**Background**

A bicycle maker needs a crankset with its bottom bracket bearings for a single-chainring city bicycle. Adults ride it daily and leave it outdoors in rain, road salt and sun. Dealers fit it and take it apart with the tools they have. Volume is 200,000 a year.

**Goals**

- Cranks 170 mm long, between spindle and pedal axes.
- 18 to 23 km/h at 65 rev/min, with an 18-tooth rear sprocket and a wheel that rolls 2.15 m per turn.
- Carry 1,300 N on either pedal, applied 65 mm outboard of the crank's outer face with the crank level, without lasting deformation.
- Survive 100,000 repeats of that load without a crack.
- No greasing or bearing adjustment in service, and no rust that stops it turning or coming apart.
- No chainring fasteners in sight from the drive side.

**Constraints**

- Mass at most 1.4 kg with bearings, without pedals.
- Width at most 195 mm over the cranks' outer faces.
- Frame shell: 68 mm wide, up to 69 mm with paint; threads 1.37 in x 24, left-hand on the right side. The right face of the shell is the reference for the chain line.
- Chainstays and kickstand reach 60 mm from the frame's middle. Beyond 120 mm from the spindle axis, the cranks must clear them by 5 mm.
- Chain 1/2 x 3/32 in, with its line 43 to 50 mm from the frame's middle.
- Pedals 9/16 in x 20, left-hand on the left, with a 12.5 mm threaded stub.
- The chain guard is held by five M4 screws on a 145 mm circle.
- Dealers' tools: 8 mm hexagon key, M22 x 1 crank puller, 20-spline bottom bracket tool.

## Design

**What 1,300 N becomes on its way to the frame**

Distances along the spindle run outward from the frame's middle. The crank's outer face at the pedal is at 87 mm, so the load acts at 87 + 65 = 152 mm.

- Crank torque: 1,300 × 0.170 = 221 N m.
- Chain pull: 221 / 0.089 = 2.48 kN, on a 44-tooth ring.
- Right bearing, right pedal loaded, bearings centred at ±24: 1,300 × (152 + 24) / 48 = 4.8 kN vertically and 2.48 × (49.1 + 24) / 48 = 3.8 kN from the chain, together 6.1 kN.

The left pedal is the spindle's worst case, since its torque must cross to the chainring.

**The choices that set the layout**

| Question | Chosen | Alternative | Why the alternative loses |
|---|---|---|---|
| Bearings | Two sealed 17 x 31 x 10 bearings inside the shell | Adjustable cups and cones | They need setting and greasing, which the brief rules out |
| | | Bearings outside the shell, at about ±40 | Load falls to 1,300 × 192 / 80 = 3.1 kN before the chain's share, but the seals stand in the spray and the left arm sets the play at each fitting |
| Arm to spindle | Square taper and bolt | Smooth pinch clamp on a 17 mm spindle | Needs 221 / 0.0085 = 26 kN of friction, so 173 kN of grip at 0.15; two M6 screws at 10 kN give at most 2π × 20 = 126 kN |
| Ring to arm | Splines with staked ends | Spider forged on the arm, with ring bolts | Needs a second arm die and puts fasteners on show |
| Arm blank | Aluminium forging | Aluminium casting | Pores would start cracks under repeated load |

**Bearings inside a 34.8 mm thread**

The shell's thread leaves room for a 31 mm bearing and a thin cup. The inner rings press onto 17.005 mm seats and stop against 19.5 mm shoulders, 38 mm apart. A 38 mm sleeve sets the outer rings the same distance apart, so clamping the cups doesn't load the balls sideways. It also closes the space between the bearings.

The right cup's flange seats on the shell and fixes the chain line. The left cup's flange stays 1.5 mm clear of a 68 mm shell and 0.5 mm clear of a 69 mm one, so it always clamps the bearings first.

**A joint that carries 221 N m and still comes off**

The spindle is 124.5 mm long. Each end is a square, 12.65 mm at the tip with 2° on each flat, and 17.75 mm of it sits in the arm. The arm's square is 0.1 mm smaller, so the bolt draws the arm up 0.1 / (2 tan 2°) = 1.4 mm. Once tight, the spindle ends 2.25 mm below the bolt's seat, so the wedge is the stop. The bolt reaches 12.75 mm into the spindle. The recess round its head is tapped M22 x 1 to a depth of 9 mm for the puller.

At the arm's mouth the square is 13.9 mm. Torsion is 221,000 / (0.208 × 13.9³) = 396 MPa and bending 1,300 × 107.5 × 6 / 13.9³ = 312 MPa, which combine to about 750 MPa. The square's corners are cut to 16.9 mm diameter so that the bearings pass over them, which raises this to an estimated 820 MPa in the skin. That calls for a hard case on a tough core.

**Arms that bow round the chainstays**

The arm's inner face runs from 60 mm at the boss to 72.5 mm at the pedal. A straight arm would touch the chainstays. The forging is symmetrical about its long axis, so one die serves both sides; only the machining differs. A 5 mm fillet runs all round the boss's root, where the load turns into the spindle. Stress there is estimated at 180 MPa against a yield of about 380 MPa.

**Chainring and chain line**

Forty-four teeth give 44 / 18 × 2.15 × 65 × 60 = 20,500 m/h. The ring is 2.2 mm sheet, to enter a 2.4 mm chain. It seats on the right arm at 52.2 mm and its rim steps 2 mm inward, so the chain line is 52.2 − 2 − 1.1 = 49.1 mm.

Sixteen splines drive it, with a flank pressure of 221,000 / (16 × 14.25 × 2.5 × 2.2) = 176 MPa. Their ends are staked over the ring's back, out of sight. A snap-on cover dresses the ring's middle.

**Pieces and processes at 200,000 a year**

| Piece | Material | Process | What it asks of the shape |
|---|---|---|---|
| Arms | Aluminium 2014-T6 | Forged in one die, heat-treated, machined, square broached, anodised | Drafted sides, round edges, shallow pocket |
| Chainring | Steel S700MC | Blanked, rim stepped and coined, pierced, coated | One thickness, round corners, gentle step |
| Spider cover | ASA | Injection moulded | Even 1.8 mm wall, 1° draft, an opening under each hook |
| Spindle | 18CrNiMo7-6 | Cold extruded, turned, milled, case-hardened, ground, coated except on the bearing seats | A smooth cove at each shoulder for the wheel |
| Cups | Steel C10C | Cold forged, threaded, seats bored, zinc plated | Splines open to the end |
| Sleeve | Mild steel S235 | Parted from tube, faced, painted except on the ends | Square ends |
| Crank bolts | 23MnB4 | Cold headed, thread rolled, hardened, zinc plated | Thread stops short of the head |
| Bearings | 100Cr6 | Bought, 173110-2RS C3 | Each shoulder touches one ring only |

**Order of assembly**

1. Snap the cover on the ring, press the ring on the right arm's splines and stake them.
2. Press the right bearing on the spindle and the right cup on that bearing. Slide in the sleeve, then press on the left bearing.
3. Screw this cartridge into the shell from the right. Slip the left cup over its bearing from the left and tighten it to 45 N m.
4. Degrease the tapers. Fit the right arm, then the left, with each bolt at 40 N m.

The square takes the left arm in four positions. It is drawn beside the right arm; for riding it goes on half a turn round.

**Check against the brief**

| Target | Verdict |
|---|---|
| 170 mm cranks | Met |
| 18 to 23 km/h | Met: 20.5 km/h |
| 1,300 N without lasting deformation | Missed locally, see below |
| 100,000 repeats | To be tested |
| No greasing or adjustment | Open: sealed bearings need neither, but the change to needles is unproven, see below |
| Rust, rain, salt and sun | To be tested |
| No ring fasteners in sight | Met |
| Mass 1.4 kg | Met: about 1.2 kg |
| Width 195 mm | Met: 174 mm |
| Shell 68 to 69 mm | Met: left flange 0.5 mm clear at worst |
| Chainstay clearance 5 mm | Met: 12 mm, or 11.5 mm on the left with a 69 mm shell |
| Chain and chain line | Met with a 68 mm shell: 49.1 mm. Missed at worst with a 69 mm one: the squares' tolerances make it 49.6 + (0.025 + 0.01) / (2 tan 2°) = 50.1 mm, so the rim must step further inward |
| Pedals | Met: 13.4 mm of eye for the 12.5 mm stub |
| Chain guard | Met: five 4.5 mm holes on 145 mm |
| Dealers' tools | Met: all three fit, in an 8.1 mm hexagon socket, an M22 x 1 recess and 20 splines |

The full load finds four weak spots:

- **Bearings.** 6.1 kN is about twice their static rating of some 3 kN, so the races will mark. A bearing of larger diameter would leave the threaded cup too thin. So both must become sealed needle bearings of the same diameters, rated above 6.1 kN, with a ball bearing between them, loose round its outer ring, to hold the spindle sideways. Whether the needles stand the tilt of the bending spindle is still to be tried.
- **Arm squares.** Without help from friction, the flats' edges see 3 × 221,000 / (17.75 × 10.2²) = 360 MPa. In 6061-T6, which yields at 240 MPa, they would bed in, so the arms are forged from 2014-T6, which yields at about 380 MPa but stands salt less well. The sum leaves out the wedge's own pressure and the pedal's bending moment, so both must be added to it, and a loaded joint must show whether this alloy is enough, and its staked splines must be examined for cracks.
- **Spindle.** At the arm's mouth its core sees an estimated 740 MPa. 16MnCr5, with a handbook minimum of about 600, could yield there, so the spindle is made of 18CrNiMo7-6, a dearer steel with a minimum of about 780. That spares only 5% over an estimate, so a spindle must be loaded and measured for lasting twist and bend.
- **Chainring.** A straight chain is estimated to stress it to 355 MPa, where S355 yields, so it is blanked from S700MC, which yields at 700 MPa but wears the blanking tools faster. A chain running 3° askew could still bend it at a window's corner. That stress has to be worked out before this strip is known to be enough.

Staking also means that a worn ring is replaced together with its arm.

The model below still has the two ball bearings. Their change, the rim's deeper step, the sums for the arm squares and an askew chain and the trials of the arms and spindle hold up its release.

design.py (build123d, millimetres) builds the pieces and their assembly, and ends with product, the parts list, where each made piece names the folder of its shop programs. Its other words: bodies: what moves as one, the first standing still; joins: how the copies of a body hold; joints: a tree, each at 0 in the pose drawn; after: joints that move first; holds_by: the pair that keeps a setting, or hand, or load; order: each copy with the way it comes from, and how far; show: about six seconds of the product at work; stands: false if it is held, hung or bolted down; mounted: what a wall, door or bench holds; set: formed after fitting; comes_out: pulls right out; part_of: the larger machine; yearly: how many are made in a year; spec: the ratings, loads, sizes and flows of such a product; turn: leaves its place by turning; tolerances: datums, sizes and fits that matter, by piece.

FILE: design.py
"""Bicycle crankset: two forged arms, a staked-on steel ring and a square-taper cartridge bottom bracket."""
import functools
from math import ceil, cos, dist, hypot, pi, radians, sin, tan

from build123d import *


# Along the spindle, sizes run outward from the middle of the frame's shell.
# Arm forging, the same for both sides
ARM_L = 170
ARM_ROWS = [  # x, half width, outer face, its flat's half width, inner face, its flat's half width, parting
    (0, 18, 75, 13.5, 60, 15, 68),
    (10, 17.5, 75, 13, 60, 14.5, 68),
    (20, 18, 76.5, 14, 61, 13, 69),
    (32, 20, 80, 15, 63, 11.5, 71),
    (45, 21, 82.5, 14.5, 66, 10.5, 74),
    (60, 20, 84.5, 11.5, 68.5, 10.5, 76),
    (80, 18.5, 86, 7, 71, 10.5, 77.5),
    (115, 17.5, 87, 7.5, 72, 10, 78.5),
    (145, 17, 87, 9, 72.5, 10, 79),
    (ARM_L, 16.5, 87, 12, 72.5, 13.5, 79.5),
]
BOSS_FACE, BOSS_BACK, EYE_FACE, EYE_BACK = ARM_ROWS[0][2], ARM_ROWS[0][4], ARM_ROWS[-1][2], ARM_ROWS[-1][4]
STATIONS = [2 * k for k in range(45)] + list(range(90, ARM_L + 1, 4))
DRAFT, FLANK, EDGE_R, BLEND = 3.5, 20, 2.5, 0.8
LEAF = [(20, 0), (20, 15), (58, 14), (83, 0)]  # Bezier points of half the groove round the island
LEAF_DEPTH, LEAF_RIM, LEAF_ISLAND = 2, 4.5, 7  # the groove's depth, and how far it runs out on each side
POCKET_X, POCKET_W, POCKET_DEPTH, POCKET_SLOPE = (36, 134), 11, 3, 35
BOSS_END, BOSS_D, BOSS_DRAFT = 44.5, 33, 3
BOSS_FILLET = 5  # blends the boss into the shank all round, where the pedal's load turns
# Machined faces of the arms
PULLER_D, PULLER_PITCH, PULLER_L = 22, 1, 9  # M22 x 1 crank puller
RECESS_DEPTH, RECESS_MOUTH = 10.5, 23.5  # the floor lies deeper than the thread, for the tap's lead
BOLT_SEAT = BOSS_FACE - RECESS_DEPTH  # the spindle ends short of it, for the taper to draw up
PEDAL_D, PEDAL_PITCH = 14.29, 1.27  # 9/16 in x 20 pedal with a stub of 12.5, left hand in the left arm
SPOT_D, SPOT_DEPTH, PEDAL_MOUTH = 19, 1.1, 15
SQUARE, TAPER = 12.65, 2  # JIS square taper
SQUARE_R, SQUARE_TIGHT = 1.5, 0.1  # broached within 0.01; the bolt, at 40 N m, wedges the dry square this tight
SPIGOT_D, SNOUT_D = 31, 25.5  # the right arm's seat for the ring, and the wall round the square beyond it
SPLINES, SPLINE_DEPTH, SPLINE_R, SPLINE_FLANK = 16, 2.5, 1.5, 15
LIP_D, LIP_H, LIP_LAND, LIP_SPREAD = 33, 3, 0.8, 0.25  # the splines' ends, staked outward and sideways over the ring
SPLINE_CENTRE = SPIGOT_D / 2 - SPLINE_DEPTH + SPLINE_R

# Chainring, for 1/2 x 3/32 in chain
TEETH, CHAIN_PITCH, SEAT_R, GAP_ANGLE, TIP_R = 44, 12.7, 3.95, 53, 1.2
PITCH_R = CHAIN_PITCH / 2 / sin(pi / TEETH)
RING_T, RING_SEAT = 2.2, 52.2
STEP_R, STEP_H, STEP_BEND = (77, 82.5), 2, 5
BEVEL, BEVEL_L = 0.3, 3  # lead-in on both sides of the teeth
SPOKES, SPOKE_W, WINDOW_R, WINDOW_NOSE, WINDOW_CORNER = 5, 21, 72, 12, 8
SPOKE_ANGLE = 180 / SPOKES
WINDOW_APEX = SPOKE_W / 2 / sin(radians(SPOKE_ANGLE))
WINDOW_IN = WINDOW_APEX + WINDOW_NOSE * (1 / sin(radians(SPOKE_ANGLE)) - 1)
GUARD_R, GUARD_D = 72.5, 4.5
SLOT_X, SLOT_L, SLOT_W, LOBE_R, LOBE_CORNER = 34.5, 13.5, 10.5, 14, 3.5

# Spider cover
COVER_R, COVER_H, COVER_EDGE, COVER_WALL, COVER_DRAFT = 50, 7.5, 3, 1.8, 1
COVER_BORE, COVER_GAP, NOTCH_ANGLE = 35.5, 26, 42
HOOK_W, HOOK_T, HOOK_PLAY, BARB, BARB_H = 5, 1.4, 0.3, 0.4, 2
CATCH_ANGLE, CATCH_TIGHT = 30, 0.1  # the barb's slope presses on the window's edge, and draws the cover onto the ring
SLIT_W, SLIT_DEPTH, COVER_FILLET, ROOM_FILLET = 1.2, 4, 2, 0.6
HOOK_X, HOOK_Z = WINDOW_IN + HOOK_PLAY, RING_T - CATCH_TIGHT + BARB * tan(radians(CATCH_ANGLE))
HOOK_CENTRE = HOOK_X + HOOK_T + WINDOW_NOSE
LUG_AT, LUG_W, LUG_CHAMFER = 45.5, 3.5, 0.3  # the lugs start clear of the window's round corners

# Cartridge, for a 68 mm English shell
SHELL_W, CUP_D, CUP_PITCH = 68, 34.8, 1.058  # 1.37 in x 24, left hand on the right cup
CUP_END, CUP_CHAMFER, FLANGE_T, LEFT_FLANGE_D, RIGHT_FLANGE_D = 16, 0.8, 2.5, 37, 39
RIGHT_FLANGE, LEFT_FLANGE = SHELL_W / 2, SHELL_W / 2 + 1.5  # the left one stays clear of even a wide shell, so that its cup clamps the cartridge
NECK_D, NECK_L, NECK_RAMP = 33.4, 4, 1.5  # under the flange; it passes the crests of the shell's thread
TOOL_SPLINES, TOOL_MAJOR, TOOL_MINOR = 20, 31.8, 29  # 20-spline bottom bracket tool
CUP_HOLE, CUP_WEB, CUP_MOUTH, CUP_LEAD = 28, 1.5, 31.2, 0.4
LEFT_SEAT, RIGHT_SEAT, JOURNAL_D = 31.02, 30.99, 17.005  # G7, M7 and k5
BEARING_BORE, BEARING_D, BEARING_W, BEARING_Z = 17, 31, 10, 19  # 173110 bearing
INNER_RING_D, SEAL_D, SEAL_SUNK, RING_CORNER = 21, 27, 0.3, 0.3
SLEEVE_D, SLEEVE_WALL, SLEEVE_CHAMFER = 31, 1.5, 0.4  # it takes the cups' clamping force past the balls
SLEEVE_L = 2 * BEARING_Z  # as long as the spindle is over its shoulders, so that the balls aren't preloaded
SPINDLE_END, SPINDLE_D, NOSE_D = 124.5 / 2, 19.5, 16.9
WAIST_Z, WAIST_D, WAIST_R, WAIST_FLANK = BEARING_Z - 3.3, 17, 2, 45  # it leaves each shoulder a narrow collar, which draws little load into the cove
COVE = [(0, 2.6), (-0.6, 1.1), (0.15, 0)]  # corners of the blend from seat to shoulder, measured from where these two meet
COVE_R, CORNER_R = 2, 0.4
TIP_D, TIP_L = 16.2, 6  # the square's corners fall away toward the tip, clear of those in the arm
END_CHAMFER, FLAT_L, RUNOUT_R = 0.5, 20.5, 8
BOLT_HOLE, DRILL_POINT, BOLT_THREAD = 20, 1.3, 16

# Crank bolt, M8 x 1, for an 8 mm key
BOLT_D, BOLT_PITCH, BOLT_L = 8, 1, 15  # shank
HEAD_D, HEAD_H, COLLAR_D, COLLAR_T = 12.5, 10, 18, 3
KEY, KEY_DEPTH, KEY_CONE, KEY_MOUTH = 8.1, 5.5, 1, 9.6

UP = (Align.CENTER, Align.CENTER, Align.MIN)
DOWN = (Align.CENTER, Align.CENTER, Align.MAX)


def arm_row(x):
    """The arm's sizes at x, on smooth curves through the rows that end level."""
    rows = ARM_ROWS
    rates = [[(v - u) / (b[0] - a[0]) for u, v in zip(a, b)] for a, b in zip(rows, rows[1:])]
    level = [0] * len(rows[0])
    slopes = [level, *([2 * p * q / (p + q) if p * q > 0 else 0 for p, q in zip(a, b)] for a, b in zip(rates, rates[1:])), level]
    k = max(i for i, row in enumerate(rows[:-1]) if row[0] <= x)
    h = rows[k + 1][0] - rows[k][0]
    t = (x - rows[k][0]) / h
    return [a + (b - a) * t * t * (3 - 2 * t) + h * t * (1 - t) * (p * (1 - t) - q * t)
            for a, b, p, q in zip(rows[k], rows[k + 1], slopes[k], slopes[k + 1])][1:]


@functools.cache
def leaf_line():
    line = Edge.make_bezier(*LEAF)
    return [tuple(line @ (k / 200))[:2] for k in range(201)]


def leaf_groove(x, y):
    here = (x, abs(y))
    nearest = min(leaf_line(), key=lambda p: dist(p, here))
    run = LEAF_ISLAND if LEAF[0][0] < x < LEAF[-1][0] and abs(y) <= nearest[1] else LEAF_RIM
    return LEAF_DEPTH * cos(pi / 2 * min(dist(here, nearest) / run, 1)) ** 2


def arm_section(x):
    """Each face is a flat between two flanks, with round edges and sides drafted from the parting."""
    half, outer, outer_flat, inner, inner_flat, parting = arm_row(x)
    draft, flank = radians(DRAFT), radians(FLANK)
    with BuildSketch(Plane.YZ.offset(x)) as section:
        with BuildLine():
            for way, face, flat in ((1, outer, outer_flat), (-1, inner, inner_flat)):
                def height(y):
                    past = abs(y) - flat
                    return way * (face - parting) - tan(flank) * (past + hypot(past, BLEND) - hypot(flat, BLEND) + flat) / 2
                side = height(half - EDGE_R) - EDGE_R
                centre = half - EDGE_R / cos(draft) - side * tan(draft)
                rim = centre + EDGE_R * sin(flank)
                across = [rim * k / 16 for k in range(-16, 17)]
                crown = [(y, parting + way * (height(y) - (way > 0) * leaf_groove(x, y))) for y in across]
                add(Edge.make_spline([Vector(p) for p in crown], parameters=list(range(len(crown)))))
                for hand, end in ((-1, crown[0]), (1, crown[-1])):
                    wall = Line((hand * half, parting), (hand * (half - side * tan(draft)), parting + way * side))
                    TangentArc(wall @ 1, end, tangent=wall % 1)
        make_face()
    return section.sketch.face()


def pocket_section(x):
    floor, reach = arm_row(x)[3] + POCKET_DEPTH, 2.5 * POCKET_DEPTH
    mouth = POCKET_W / 2 + reach * tan(radians(POCKET_SLOPE))
    with BuildSketch(Plane.YZ.offset(x)) as section:
        Polygon((-mouth, floor - reach), (mouth, floor - reach), (POCKET_W / 2, floor), (-POCKET_W / 2, floor), align=None)
        fillet(section.vertices().group_by(Axis.Y)[-1], EDGE_R)
    return section.sketch.face()


def round_ended(sections):
    """A loft along x, closed at each end by half a turn of its end section."""
    with BuildPart() as body:
        loft(sections)
        for section, turn in ((sections[0], 1), (sections[-1], -1)):
            half = section.split(Plane.XZ, Keep.BOTTOM)
            revolve(half, Axis((section.center().X, 0, 0), (0, 0, turn)), 180)
    return body.part


@functools.cache
def arm_forging(boss_end):
    with BuildPart() as arm:
        add(round_ended([arm_section(x) for x in STATIONS]))
        add(round_ended([pocket_section(POCKET_X[0] + (POCKET_X[1] - POCKET_X[0]) * k / 10) for k in range(11)]), mode=Mode.SUBTRACT)
        with BuildSketch(Plane.XZ):
            root = BOSS_BACK + 3
            radius = lambda z: BOSS_D / 2 + (z - BOSS_END) * tan(radians(BOSS_DRAFT))
            Polygon((0, boss_end), (radius(boss_end), boss_end), (radius(root), root), (0, root), align=None)
        revolve(axis=Axis.Z)
        boss = arm.faces().filter_by(GeomType.CONE).sort_by(Axis.Z)[0]
        fillet(boss.edges().filter_by_position(Axis.Z, BOSS_BACK - 1, root), BOSS_FILLET)
    return arm.part


def square_at(z):
    return SQUARE + 2 * (SPINDLE_END - z) * tan(radians(TAPER))


def arm_holes():
    """The square, the bolt's recess and the pedal hole."""
    floor, spot = BOLT_SEAT, EYE_FACE - SPOT_DEPTH
    with BuildPart() as holes:
        for z in (BOSS_END - 5, floor):
            with BuildSketch(Plane.XY.offset(z)):
                RectangleRounded(square_at(z) - SQUARE_TIGHT, square_at(z) - SQUARE_TIGHT, SQUARE_R)
        loft()
        with BuildSketch(Plane.XZ):
            core, major, mouth = (PULLER_D - PULLER_PITCH) / 2, PULLER_D / 2, RECESS_MOUTH / 2
            Polygon((0, floor), (core, floor), (core, BOSS_FACE - PULLER_L), (major, BOSS_FACE - PULLER_L),
                    (major, BOSS_FACE - mouth + major), (mouth + 1, BOSS_FACE + 1), (0, BOSS_FACE + 1), align=None)
        revolve(axis=Axis.Z)
        with BuildSketch(Plane.XZ.shift_origin((ARM_L, 0, 0))):
            major, mouth = PEDAL_D / 2, PEDAL_MOUTH / 2
            Polygon((0, EYE_BACK - 1), (mouth + 1, EYE_BACK - 1), (major, EYE_BACK + mouth - major), (major, spot - mouth + major),
                    (mouth, spot), (SPOT_D / 2, spot), (SPOT_D / 2, EYE_FACE + 1), (0, EYE_FACE + 1), align=None)
        revolve(axis=Axis((ARM_L, 0, 0), (0, 0, 1)))
    return holes.part


def rounded_wedge(tip, angle, radius=0):
    """A wedge that opens along x from its tip, by that angle to each side."""
    apex, far = Vector(tip - radius * (1 / sin(radians(angle)) - 1), 0), Vector(2 * WINDOW_R, 0)
    with BuildSketch() as wedge:
        Polygon(apex, apex + far.rotate(Axis.Z, -angle), apex + far.rotate(Axis.Z, angle), align=None)
        if radius:
            fillet(wedge.vertices().sort_by(Axis.X)[0], radius)
    return wedge.sketch


def notches(play=0):
    with BuildSketch() as gaps:
        with PolarLocations(0, SPLINES, 180 / SPLINES):
            add(rounded_wedge(SPLINE_CENTRE - SPLINE_R - play, SPLINE_FLANK, SPLINE_R + play))
    return gaps.sketch


def spigot_outline(play=0):
    """The serration that turns the ring. Staking closes the play that it is cut with."""
    with BuildSketch() as outline:
        Circle(SPIGOT_D / 2 - play)
        add(notches(play), mode=Mode.SUBTRACT)
    return outline.sketch


def make_left_arm():
    with BuildPart() as arm:
        add(arm_forging(BOSS_END))
        add(arm_holes(), mode=Mode.SUBTRACT)
    return arm.part


def staked_spigot():
    back = RING_SEAT - RING_T
    with BuildPart() as spigot:
        with BuildSketch(Plane.XZ):
            Polygon((0, BOSS_END), (SNOUT_D / 2, BOSS_END), (SNOUT_D / 2, back - LIP_H), (SPIGOT_D / 2, back - LIP_H), (LIP_D / 2, back - LIP_LAND),
                    (LIP_D / 2, back), (0, back), align=None)
        revolve(axis=Axis.Z)
        extrude(notches(-LIP_SPREAD), back, dir=(0, 0, 1), mode=Mode.SUBTRACT)
        with BuildSketch(Plane.XY.offset(back)):
            add(spigot_outline())
        extrude(amount=RING_T)
    return spigot.part


def make_right_arm():
    with BuildPart() as arm:
        add(arm_forging(RING_SEAT))
        add(staked_spigot())
        add(arm_holes(), mode=Mode.SUBTRACT)
    return arm.part


def tooth_outline():
    half_gap, half_pitch = radians(GAP_ANGLE / 2), pi / TEETH
    root = PITCH_R - SEAT_R / sin(half_gap)
    point = root * sin(half_gap) / sin(half_gap - half_pitch)
    with BuildSketch() as outline:
        Polygon(*[Vector(root if k % 2 else point, 0).rotate(Axis.Z, 180 * k / TEETH) for k in range(2 * TEETH)], align=None)
        fillet([v for v in outline.vertices() if hypot(v.X, v.Y) > PITCH_R], TIP_R)
        fillet([v for v in outline.vertices() if hypot(v.X, v.Y) < root + 1], SEAT_R)
    return outline.sketch


def window(lobe):
    with BuildSketch() as opening:
        Circle(WINDOW_R)
        add(rounded_wedge(WINDOW_APEX, SPOKE_ANGLE), mode=Mode.INTERSECT)
        fillet([v for v in opening.vertices() if abs(v.Y) > SPOKE_W], WINDOW_CORNER)
        if lobe:
            with Locations((SLOT_X, 0)):
                Circle(LOBE_R, mode=Mode.SUBTRACT)
            Rectangle(2 * SLOT_X, 2 * WINDOW_R, mode=Mode.SUBTRACT)
            fillet(opening.vertices().group_by(Axis.X)[0], LOBE_CORNER)
        else:
            fillet(opening.vertices().sort_by(Axis.X)[0], WINDOW_NOSE)
    return opening.sketch


def ring_openings():
    with BuildSketch() as openings:
        add(spigot_outline())
        add(window(lobe=True))
        with PolarLocations(0, SPOKES - 1, 2 * SPOKE_ANGLE, 360 - 2 * SPOKE_ANGLE):
            add(window(lobe=False))
        with PolarLocations(GUARD_R, SPOKES, SPOKE_ANGLE):
            Circle(GUARD_D / 2)
        with Locations((SLOT_X, 0)):
            SlotOverall(SLOT_L, SLOT_W)
    return openings.sketch


def ring_dish(radius):
    """The formed disc: its rim steps toward the frame, and is coined thinner where the teeth enter the chain."""
    with BuildPart() as dish:
        with BuildSketch(Plane.XZ) as section:
            face = [(0, 0, 0), (STEP_R[0], 0, 0), (STEP_R[1], STEP_H, 0), (PITCH_R, STEP_H, 0), (PITCH_R + BEVEL_L, STEP_H, BEVEL), (radius, STEP_H, BEVEL)]
            Polygon(*[(r, z + coin) for r, z, coin in face], *[(r, z + RING_T - coin) for r, z, coin in face[::-1]], align=None)
            fillet([v for v in section.vertices() if 1 < v.X < PITCH_R - 1], STEP_BEND)
        revolve(axis=Axis.Z)
    return dish.part


def make_chainring():
    with BuildPart() as ring:
        add(ring_dish(PITCH_R + 5))
        with BuildSketch():
            add(tooth_outline())
            add(ring_openings(), mode=Mode.SUBTRACT)
        extrude(amount=3 * RING_T, both=True, mode=Mode.INTERSECT)
    return ring.part


def cover_shell(inset):
    """The cover's star-shaped dome, or with an inset the room in it."""
    notch = rounded_wedge(HOOK_X + HOOK_T - inset, NOTCH_ANGLE, WINDOW_NOSE + inset)
    edge = ROOM_FILLET if inset else COVER_FILLET
    with BuildPart() as shell:
        with BuildSketch() as star:
            Circle(COVER_R - inset)
            with PolarLocations(0, SPOKES - 1, 2 * SPOKE_ANGLE, 360 - 2 * SPOKE_ANGLE):
                add(notch, mode=Mode.SUBTRACT)
            add(rounded_wedge(WINDOW_APEX + (HOOK_PLAY + HOOK_T - inset) / sin(radians(SPOKE_ANGLE)), SPOKE_ANGLE), mode=Mode.SUBTRACT)
            Circle(COVER_BORE / 2 + inset, mode=Mode.SUBTRACT)
            Rectangle(COVER_R, COVER_GAP + 2 * inset, align=(Align.MIN, Align.CENTER), mode=Mode.SUBTRACT)
            tips = [v for v in star.vertices() if hypot(v.X, v.Y) > COVER_R - inset - 1]
            gap = [v for v in star.vertices() if v.X > 0 and abs(v.Y) < COVER_GAP / 2 + inset + 1]
            fillet(tips + gap, edge + 0.5)
        extrude(amount=-COVER_H - 1)
        draft(shell.faces().filter_by(lambda f: abs(f.normal_at().Z) < 0.1), Plane.XY, -COVER_DRAFT)
        crown = (COVER_R ** 2 + (COVER_H - COVER_EDGE) ** 2) / (2 * (COVER_H - COVER_EDGE))
        with Locations((0, 0, crown - COVER_H)):
            Sphere(crown - inset, rotation=(90, 0, 0), mode=Mode.INTERSECT)
        fillet(shell.faces().filter_by(GeomType.SPHERE).edges(), edge)
    return shell.part


def hook_places():
    return [Rot(Z=2 * SPOKE_ANGLE * k) for k in range(1, SPOKES)]


def hook_window():
    """The opening under a barb, through which the mould forms it."""
    with BuildPart() as opening:
        for z, grown in ((HOOK_Z, 0), (-COVER_H - 1, 0.5)):
            with BuildSketch(Plane.XY.offset(z)):
                with Locations((HOOK_X, 0)):
                    Rectangle(4 + 2 * grown, HOOK_W + 0.4 + 2 * grown)
                with Locations((HOOK_CENTRE, 0)):
                    Circle(HOOK_CENTRE - HOOK_X - grown / 4, mode=Mode.SUBTRACT)
        loft()
    return opening.part


def make_spider_cover():
    tip, root = WINDOW_IN - BARB, HOOK_Z - (BARB + HOOK_PLAY) * tan(radians(CATCH_ANGLE))
    with BuildPart() as hook:  # curved like the window's nose
        with BuildSketch(Plane.XZ):
            Polygon((HOOK_X, 0), (HOOK_X + HOOK_T, 0), (HOOK_X + HOOK_T - 0.1, HOOK_Z + BARB_H), (HOOK_X + 0.2, HOOK_Z + BARB_H),
                    (tip, HOOK_Z + 0.4), (tip, HOOK_Z), (HOOK_X, root), align=None)
        revolve(axis=Axis((HOOK_CENTRE, 0, 0), (0, 0, 1)), revolution_arc=14)
        mirror(about=Plane.XZ)
    with BuildPart() as lug:
        Box(LUG_W, HOOK_T, RING_T, align=UP)
        chamfer(lug.edges().group_by(Axis.Z)[-1], LUG_CHAMFER)
    with BuildPart() as slits:  # they let the hook spring, and give its sides their draft
        with BuildSketch(Plane.XY.offset(-SLIT_DEPTH)):
            with GridLocations(0, HOOK_W + SLIT_W, 1, 2), Locations((HOOK_X, 0)):
                Rectangle(4 * HOOK_T, SLIT_W)
        extrude(amount=SLIT_DEPTH + HOOK_Z + BARB_H + 1, taper=-COVER_DRAFT)
    with BuildPart() as cover:
        add(cover_shell(0))
        add(cover_shell(COVER_WALL), mode=Mode.SUBTRACT)
        with Locations(*hook_places()):
            add(hook_window(), mode=Mode.SUBTRACT)
            add(hook.part)
            add(slits.part, mode=Mode.SUBTRACT)
        for hand in (1, -1):  # lugs beside the two spokes that flank the arm
            with Locations(Rot(Z=hand * SPOKE_ANGLE) * Pos(LUG_AT, -hand * (SPOKE_W / 2 + HOOK_PLAY + HOOK_T / 2))):
                add(lug.part)
    return cover.part


def seat_line():
    """A bearing's seat, its cove and its shoulder, from the outer end inward."""
    cove = [(JOURNAL_D / 2 + r, BEARING_Z + z, 0) for r, z in COVE]
    with BuildLine() as line:
        Polyline((JOURNAL_D / 2, BEARING_Z + BEARING_W, 0), *cove, (SPINDLE_D / 2, BEARING_Z, 0))
        fillet(line.vertices().sort_by_distance(cove[1])[0], COVE_R)
        fillet(line.vertices().sort_by_distance(cove[2])[0], CORNER_R)
    return line.wire()

def make_spindle():
    journal_end = BEARING_Z + BEARING_W
    with BuildPart() as spindle:
        with BuildSketch(Plane.XZ):
            with BuildLine():
                add(seat_line())
                Polyline((JOURNAL_D / 2, journal_end), (NOSE_D / 2, journal_end + 1), (NOSE_D / 2, SPINDLE_END - TIP_L),
                         (TIP_D / 2, SPINDLE_END - END_CHAMFER), (TIP_D / 2 - END_CHAMFER, SPINDLE_END),
                         (BOLT_D / 2 + END_CHAMFER, SPINDLE_END), (BOLT_D / 2, SPINDLE_END - END_CHAMFER),
                         (BOLT_D / 2, SPINDLE_END - BOLT_THREAD), ((BOLT_D - BOLT_PITCH) / 2, SPINDLE_END - BOLT_THREAD),
                         ((BOLT_D - BOLT_PITCH) / 2, SPINDLE_END - BOLT_HOLE), (0, SPINDLE_END - BOLT_HOLE - DRILL_POINT),
                         (0, 0), (SPINDLE_D / 2, 0), (SPINDLE_D / 2, BEARING_Z))
            make_face()
            with Locations((0, WAIST_Z)):
                add(rounded_wedge(WAIST_D / 2, WAIST_FLANK, WAIST_R), mode=Mode.SUBTRACT)
        revolve(axis=Axis.Z)
        for turn in range(0, 360, 90):  # the four flats, each with a round run-out
            with BuildSketch(Plane.XZ.rotated((0, 0, turn))):
                with Locations(Pos(SQUARE / 2, SPINDLE_END) * Rot(Z=90 + TAPER) * Pos(0, -RUNOUT_R)):
                    SlotCenterToCenter(2 * FLAT_L, 2 * RUNOUT_R)
            extrude(amount=NOSE_D, both=True, mode=Mode.SUBTRACT)
        mirror(about=Plane.XY)
    return spindle.part


def tool_splines():
    """The corners of the socket that the tool fits."""
    pitch = 360 / TOOL_SPLINES
    corners = ((TOOL_MINOR, -0.32), (TOOL_MAJOR, -0.22), (TOOL_MAJOR, 0.22), (TOOL_MINOR, 0.32))
    return [tuple(Vector(d / 2, 0).rotate(Axis.Z, pitch * (k + part)))[:2] for k in range(TOOL_SPLINES) for d, part in corners]


def cup(flange, flange_d, seat_d):
    step, face = BEARING_Z + BEARING_W, flange + FLANGE_T
    with BuildPart() as body:
        with BuildSketch(Plane.XZ):
            Polygon((CUP_MOUTH / 2 + CUP_LEAD, CUP_END), (CUP_D / 2 - CUP_CHAMFER, CUP_END), (CUP_D / 2, CUP_END + CUP_CHAMFER),
                    (CUP_D / 2, flange - NECK_L - NECK_RAMP), (NECK_D / 2, flange - NECK_L), (NECK_D / 2, flange),
                    (flange_d / 2, flange), (flange_d / 2, face - 0.5), (flange_d / 2 - 0.5, face), (CUP_HOLE / 2, face),
                    (CUP_HOLE / 2, step), (seat_d / 2, step), (seat_d / 2, BEARING_Z + 0.5), (CUP_MOUTH / 2, BEARING_Z),
                    (CUP_MOUTH / 2, CUP_END + CUP_LEAD), align=None)
        revolve(axis=Axis.Z)
        with BuildSketch(Plane.XY.offset(face)):
            Polygon(*tool_splines(), align=None)
        extrude(amount=step + CUP_WEB - face, mode=Mode.SUBTRACT)
    return body.part


def make_left_cup():
    return cup(LEFT_FLANGE, LEFT_FLANGE_D, LEFT_SEAT)


def make_right_cup():
    return cup(RIGHT_FLANGE, RIGHT_FLANGE_D, RIGHT_SEAT)


def make_sleeve():
    with BuildPart() as sleeve:
        Cylinder(SLEEVE_D / 2, SLEEVE_L)
        chamfer(sleeve.edges().filter_by(GeomType.CIRCLE), SLEEVE_CHAMFER)
        Hole(SLEEVE_D / 2 - SLEEVE_WALL)
    return sleeve.part


def make_inner_ring():
    with BuildPart() as ring:
        Cylinder(INNER_RING_D / 2, BEARING_W, align=UP)
        Hole(BEARING_BORE / 2)
        chamfer(ring.edges().filter_by(GeomType.CIRCLE).group_by(SortBy.RADIUS)[0], RING_CORNER)
    return ring.part


def make_outer_ring():
    """With the balls and both seals."""
    with BuildPart() as ring:
        Cylinder(BEARING_D / 2, BEARING_W, align=UP)
        chamfer(ring.edges().filter_by(GeomType.CIRCLE), RING_CORNER)
        Hole(INNER_RING_D / 2 + 0.05)
        with Locations((0, 0, 0), (0, 0, BEARING_W)):
            Cylinder(SEAL_D / 2, 2 * SEAL_SUNK, mode=Mode.SUBTRACT)
    return ring.part


def bolt_head():
    """Half the head's outline, from under the collar to the crown."""
    return [(COLLAR_D / 2, 0), (COLLAR_D / 2, COLLAR_T - 0.7), (COLLAR_D / 2 - 0.6, COLLAR_T - 0.1), (HEAD_D / 2 + 0.5, COLLAR_T + 0.3),
            (HEAD_D / 2, COLLAR_T + 0.8), (HEAD_D / 2, HEAD_H - 0.4), (HEAD_D / 2 - 0.4, HEAD_H), (0, HEAD_H)]


def make_crank_bolt():
    with BuildPart() as bolt:
        with BuildSketch(Plane.XZ):
            Polygon((0, -BOLT_L), (BOLT_D / 2 - 0.7, -BOLT_L), (BOLT_D / 2, 0.7 - BOLT_L), (BOLT_D / 2, -0.5), (BOLT_D / 2 + 0.5, 0), *bolt_head(), align=None)
        revolve(axis=Axis.Z)
        with BuildSketch(Plane.XY.offset(HEAD_H)):
            RegularPolygon(KEY / 2, 6, major_radius=False)
        extrude(amount=-KEY_DEPTH, mode=Mode.SUBTRACT)
        with Locations((0, 0, HEAD_H - KEY_DEPTH)):
            Cone(0, KEY / 2 - 0.2, KEY_CONE, align=DOWN, mode=Mode.SUBTRACT)
        with Locations((0, 0, HEAD_H)):
            CounterSinkHole(KEY / 2 - 0.2, KEY_MOUTH / 2, KEY_CONE, 120)
    return bolt.part


LEFT = Pos(0, 0, EYE_FACE)
RIGHT = LEFT * Rot(180, 0, 0)

if __name__ == "__main__":
    inner_ring, outer_ring, bolt = make_inner_ring(), make_outer_ring(), make_crank_bolt()
    assembly = Compound(children=[
        LEFT * make_spindle(),  # Spindle-1
        *[side * Pos(0, 0, BEARING_Z) * inner_ring for side in (RIGHT, LEFT)],  # Bearing inner ring
        *[side * Pos(0, 0, BEARING_Z) * outer_ring for side in (RIGHT, LEFT)],  # Bearing outer ring
        LEFT * make_sleeve(),  # Sleeve-1
        RIGHT * make_right_cup(),  # Right cup-1
        LEFT * make_left_cup(),  # Left cup-1
        RIGHT * make_right_arm(),  # Right arm-1
        LEFT * Pos(0, 0, -RING_SEAT) * make_chainring(),  # Chainring-1
        LEFT * Pos(0, 0, -RING_SEAT) * make_spider_cover(),  # Spider cover-1
        LEFT * make_left_arm(),  # Left arm-1
        *[side * Pos(0, 0, BOLT_SEAT) * bolt for side in (RIGHT, LEFT)],  # Crank bolt
    ])

BEARING = "ball bearing 173110-2RS C3 17x31x10"
SPINDLE_AXIS = {"at": [0, 0, EYE_FACE], "axis": [0, 0, 1]}
PEDAL_LOAD, PEDAL_OUT = 1300, 65  # newtons on a city bicycle's pedal, so far outboard of the arm
ARM_OFF = SPINDLE_END - BOSS_END + 1
BOLT_OUT = 360 * ceil(ARM_OFF / BOLT_PITCH)
SEAT_Z, FLAT_Z = BEARING_Z + BEARING_W / 2, SPINDLE_END - TIP_L  # where seats, flats, shoulders and the sleeve's ends are gauged
FLAT_R, SHOULDER_R, END_R = square_at(FLAT_Z) / 2, SPINDLE_D / 2 - CORNER_R, (SLEEVE_D - SLEEVE_WALL) / 2
product = {
    "name": "Bicycle crankset with square-taper cartridge bottom bracket",
    "yearly": 200000,
    "part_of": "bicycle",
    "stands": False,
    "mounted": ["Right cup-1", "Left cup-1"],  # both screw into the frame's shell, at 45 N m; the left one only slips over its bearing
    "pieces": {
        "Left arm": {"folder": "left_arm", "material": "aluminium 2014-T6", "finish": "aluminium"},
        "Right arm": {"folder": "right_arm", "material": "aluminium 2014-T6", "finish": "aluminium", "set": True},
        "Chainring": {"folder": "chainring", "material": "cold-forming steel S700MC", "finish": "zinc steel"},
        "Spider cover": {"folder": "spider_cover", "material": "ASA", "finish": "#b8b8ba plastic"},
        "Spindle": {"folder": "spindle", "material": "case-hardening steel 18CrNiMo7-6", "finish": "blackened steel",  # black zinc flake
                    "threads": [{"male": False, "d": BOLT_D, "pitch": BOLT_PITCH, "from": [0, 0, way * SPINDLE_END], "to": [0, 0, way * (SPINDLE_END - BOLT_THREAD)]} for way in (1, -1)]},
        "Right cup": {"folder": "right_cup", "material": "cold-heading steel C10C", "finish": "blackened steel"},  # black passivated zinc
        "Left cup": {"folder": "left_cup", "material": "cold-heading steel C10C", "finish": "zinc steel"},
        "Sleeve": {"folder": "sleeve", "material": "mild steel S235", "finish": "dark grey paint"},  # precision tube E235
        "Crank bolt": {"folder": "crank_bolt", "material": "bolt steel 23MnB4", "finish": "zinc steel",
                       "threads": [{"male": True, "d": BOLT_D, "pitch": BOLT_PITCH, "from": [0, 0, -BOLT_L], "to": [0, 0, -1.5]}]},
        "Bearing inner ring": {"bought": BEARING, "material": "bearing steel 100Cr6", "finish": "steel"},
        "Bearing outer ring": {"bought": BEARING, "material": "bearing steel 100Cr6", "finish": "steel"},  # with balls, cage and rubber seals
    },
    "bodies": {
        "frame": ["Right cup-1", "Left cup-1", "Sleeve-1", "Bearing outer ring-1", "Bearing outer ring-2"],
        "cranks": ["Spindle-1", "Bearing inner ring-1", "Bearing inner ring-2", "Right arm-1", "Chainring-1", "Spider cover-1", "Crank bolt-1"],
        "left arm": ["Left arm-1"],
        "left bolt": ["Crank bolt-2"],
    },
    "joins": [
        ["Bearing inner ring-1", "Spindle-1", "press"],
        ["Bearing inner ring-2", "Spindle-1", "press"],
        ["Bearing outer ring-1", "Right cup-1", "press"],
        ["Right arm-1", "Chainring-1", "stake"],  # a hollow punch upsets the splines' ends, and passes over the wall of the square
        ["Spider cover-1", "Chainring-1", "snap"],
        ["Right arm-1", "Spindle-1", "press"],  # wedged on its taper by the bolt, and taken off like the left arm
    ],
    "joints": [
        {"name": "pedalling", "type": "hinge", "on": "frame", "moves": "cranks", **SPINDLE_AXIS},
        {"name": "bolt", "type": "screw", "on": "cranks", "moves": "left bolt", **SPINDLE_AXIS, "pitch": BOLT_PITCH, "range": [0, BOLT_OUT], "comes_out": True},
        # Seated, the left arm is a tight fit on four flats and can't turn or slide; it takes a puller to start it
        {"name": "refit", "type": "turn-slide", "on": "cranks", "moves": "left arm", **SPINDLE_AXIS, "range": {"slide": [0, ARM_OFF], "turn": [0, 360]},
         "after": {"bolt": BOLT_OUT, "refit.slide": ARM_OFF}, "comes_out": True, "holds_by": ["Crank bolt-2", "Left arm-1"]},
    ],
    "order": [
        {"put": ["Spindle-1"]},
        {"put": ["Bearing inner ring-1", "Bearing outer ring-1"], "from": [0, 0, -1], "travel": 50},
        {"put": ["Right cup-1"], "from": [0, 0, -1], "travel": 50},
        {"put": ["Sleeve-1"], "from": [0, 0, 1], "travel": 85},  # the right cup's mouth centres it
        {"put": ["Bearing inner ring-2", "Bearing outer ring-2"], "from": [0, 0, 1], "travel": 50},
        {"put": ["Left cup-1"], "from": [0, 0, 1], "travel": 50},  # on a bicycle the cartridge is screwed into the shell first
        {"group": "drive side", "steps": [
            {"put": ["Chainring-1"]},
            {"put": ["Spider cover-1"], "from": [0, 0, -1], "travel": 15},
            {"put": ["Right arm-1"], "from": [0, 0, -1], "travel": 25},
        ]},
        {"put": ["@drive side"], "from": [0, 0, -1], "travel": 30},
        {"put": ["Crank bolt-1"], "from": [0, 0, -1], "travel": 40},
        {"put": ["Left arm-1"], "from": [0, 0, 1], "travel": 25},
        {"put": ["Crank bolt-2"], "from": [0, 0, 1], "travel": 40},
    ],
    "tolerances": {  # the bearings' seats are drawn at the middle of k5, M7 and G7
        "Spindle": {"datums": [[SHOULDER_R, 0, -BEARING_Z], [JOURNAL_D / 2, 0, -SEAT_Z]],
                    "features": [*({"at": [JOURNAL_D / 2, 0, way * SEAT_Z], "size": "js5"} for way in (1, -1)),
                                 {"at": [SHOULDER_R, 0, BEARING_Z], "place": 0.02},
                                 *({"at": [x * FLAT_R, y * FLAT_R, way * FLAT_Z], "place": 0.025} for way in (1, -1) for x, y in ((1, 0), (0, 1), (-1, 0), (0, -1)))]},
        "Sleeve": {"datums": [[END_R, 0, -SLEEVE_L / 2]], "features": [{"at": [END_R, 0, SLEEVE_L / 2], "place": 0.02}]},
        "Right cup": {"features": [{"at": [RIGHT_SEAT / 2, 0, SEAT_Z], "size": "JS7"}]},
        "Left cup": {"features": [{"at": [LEFT_SEAT / 2, 0, SEAT_Z], "size": "JS7"}]},
    },
    "spec": {
        "grams": 1220,
        "loads": [  # one pedal at a time
                  {"joint": "pedalling", "newton_metres": PEDAL_LOAD * ARM_L / 1000},
                  {"on": "Left arm-1", "newtons": PEDAL_LOAD, "way": [0, -1, 0], "at": [ARM_L, 0, 2 * EYE_FACE + PEDAL_OUT]},
                  {"on": "Right arm-1", "newtons": PEDAL_LOAD, "way": [0, -1, 0], "at": [ARM_L, 0, -PEDAL_OUT]}],
        # The left pedal's thread and the right cup's are left-handed, which their names don't say
        "mates": [["Left arm-1", "M22x1"], ["Right arm-1", "M22x1"], ["Left arm-1", "9/16-20"], ["Right arm-1", "9/16-20"],
                  ["Left cup-1", "1.37-24"], ["Right cup-1", "1.37-24"]],
    },
    "show": [
        {"move": {"bolt": BOLT_OUT, "refit.slide": ARM_OFF}, "seconds": 0.7},
        {"move": {"refit.turn": 180}, "seconds": 0.7},
        {"move": {"bolt": 0, "refit.slide": 0}, "seconds": 0.7},
        {"move": {"pedalling": 1080}, "seconds": 4, "steady": True},
    ],
}
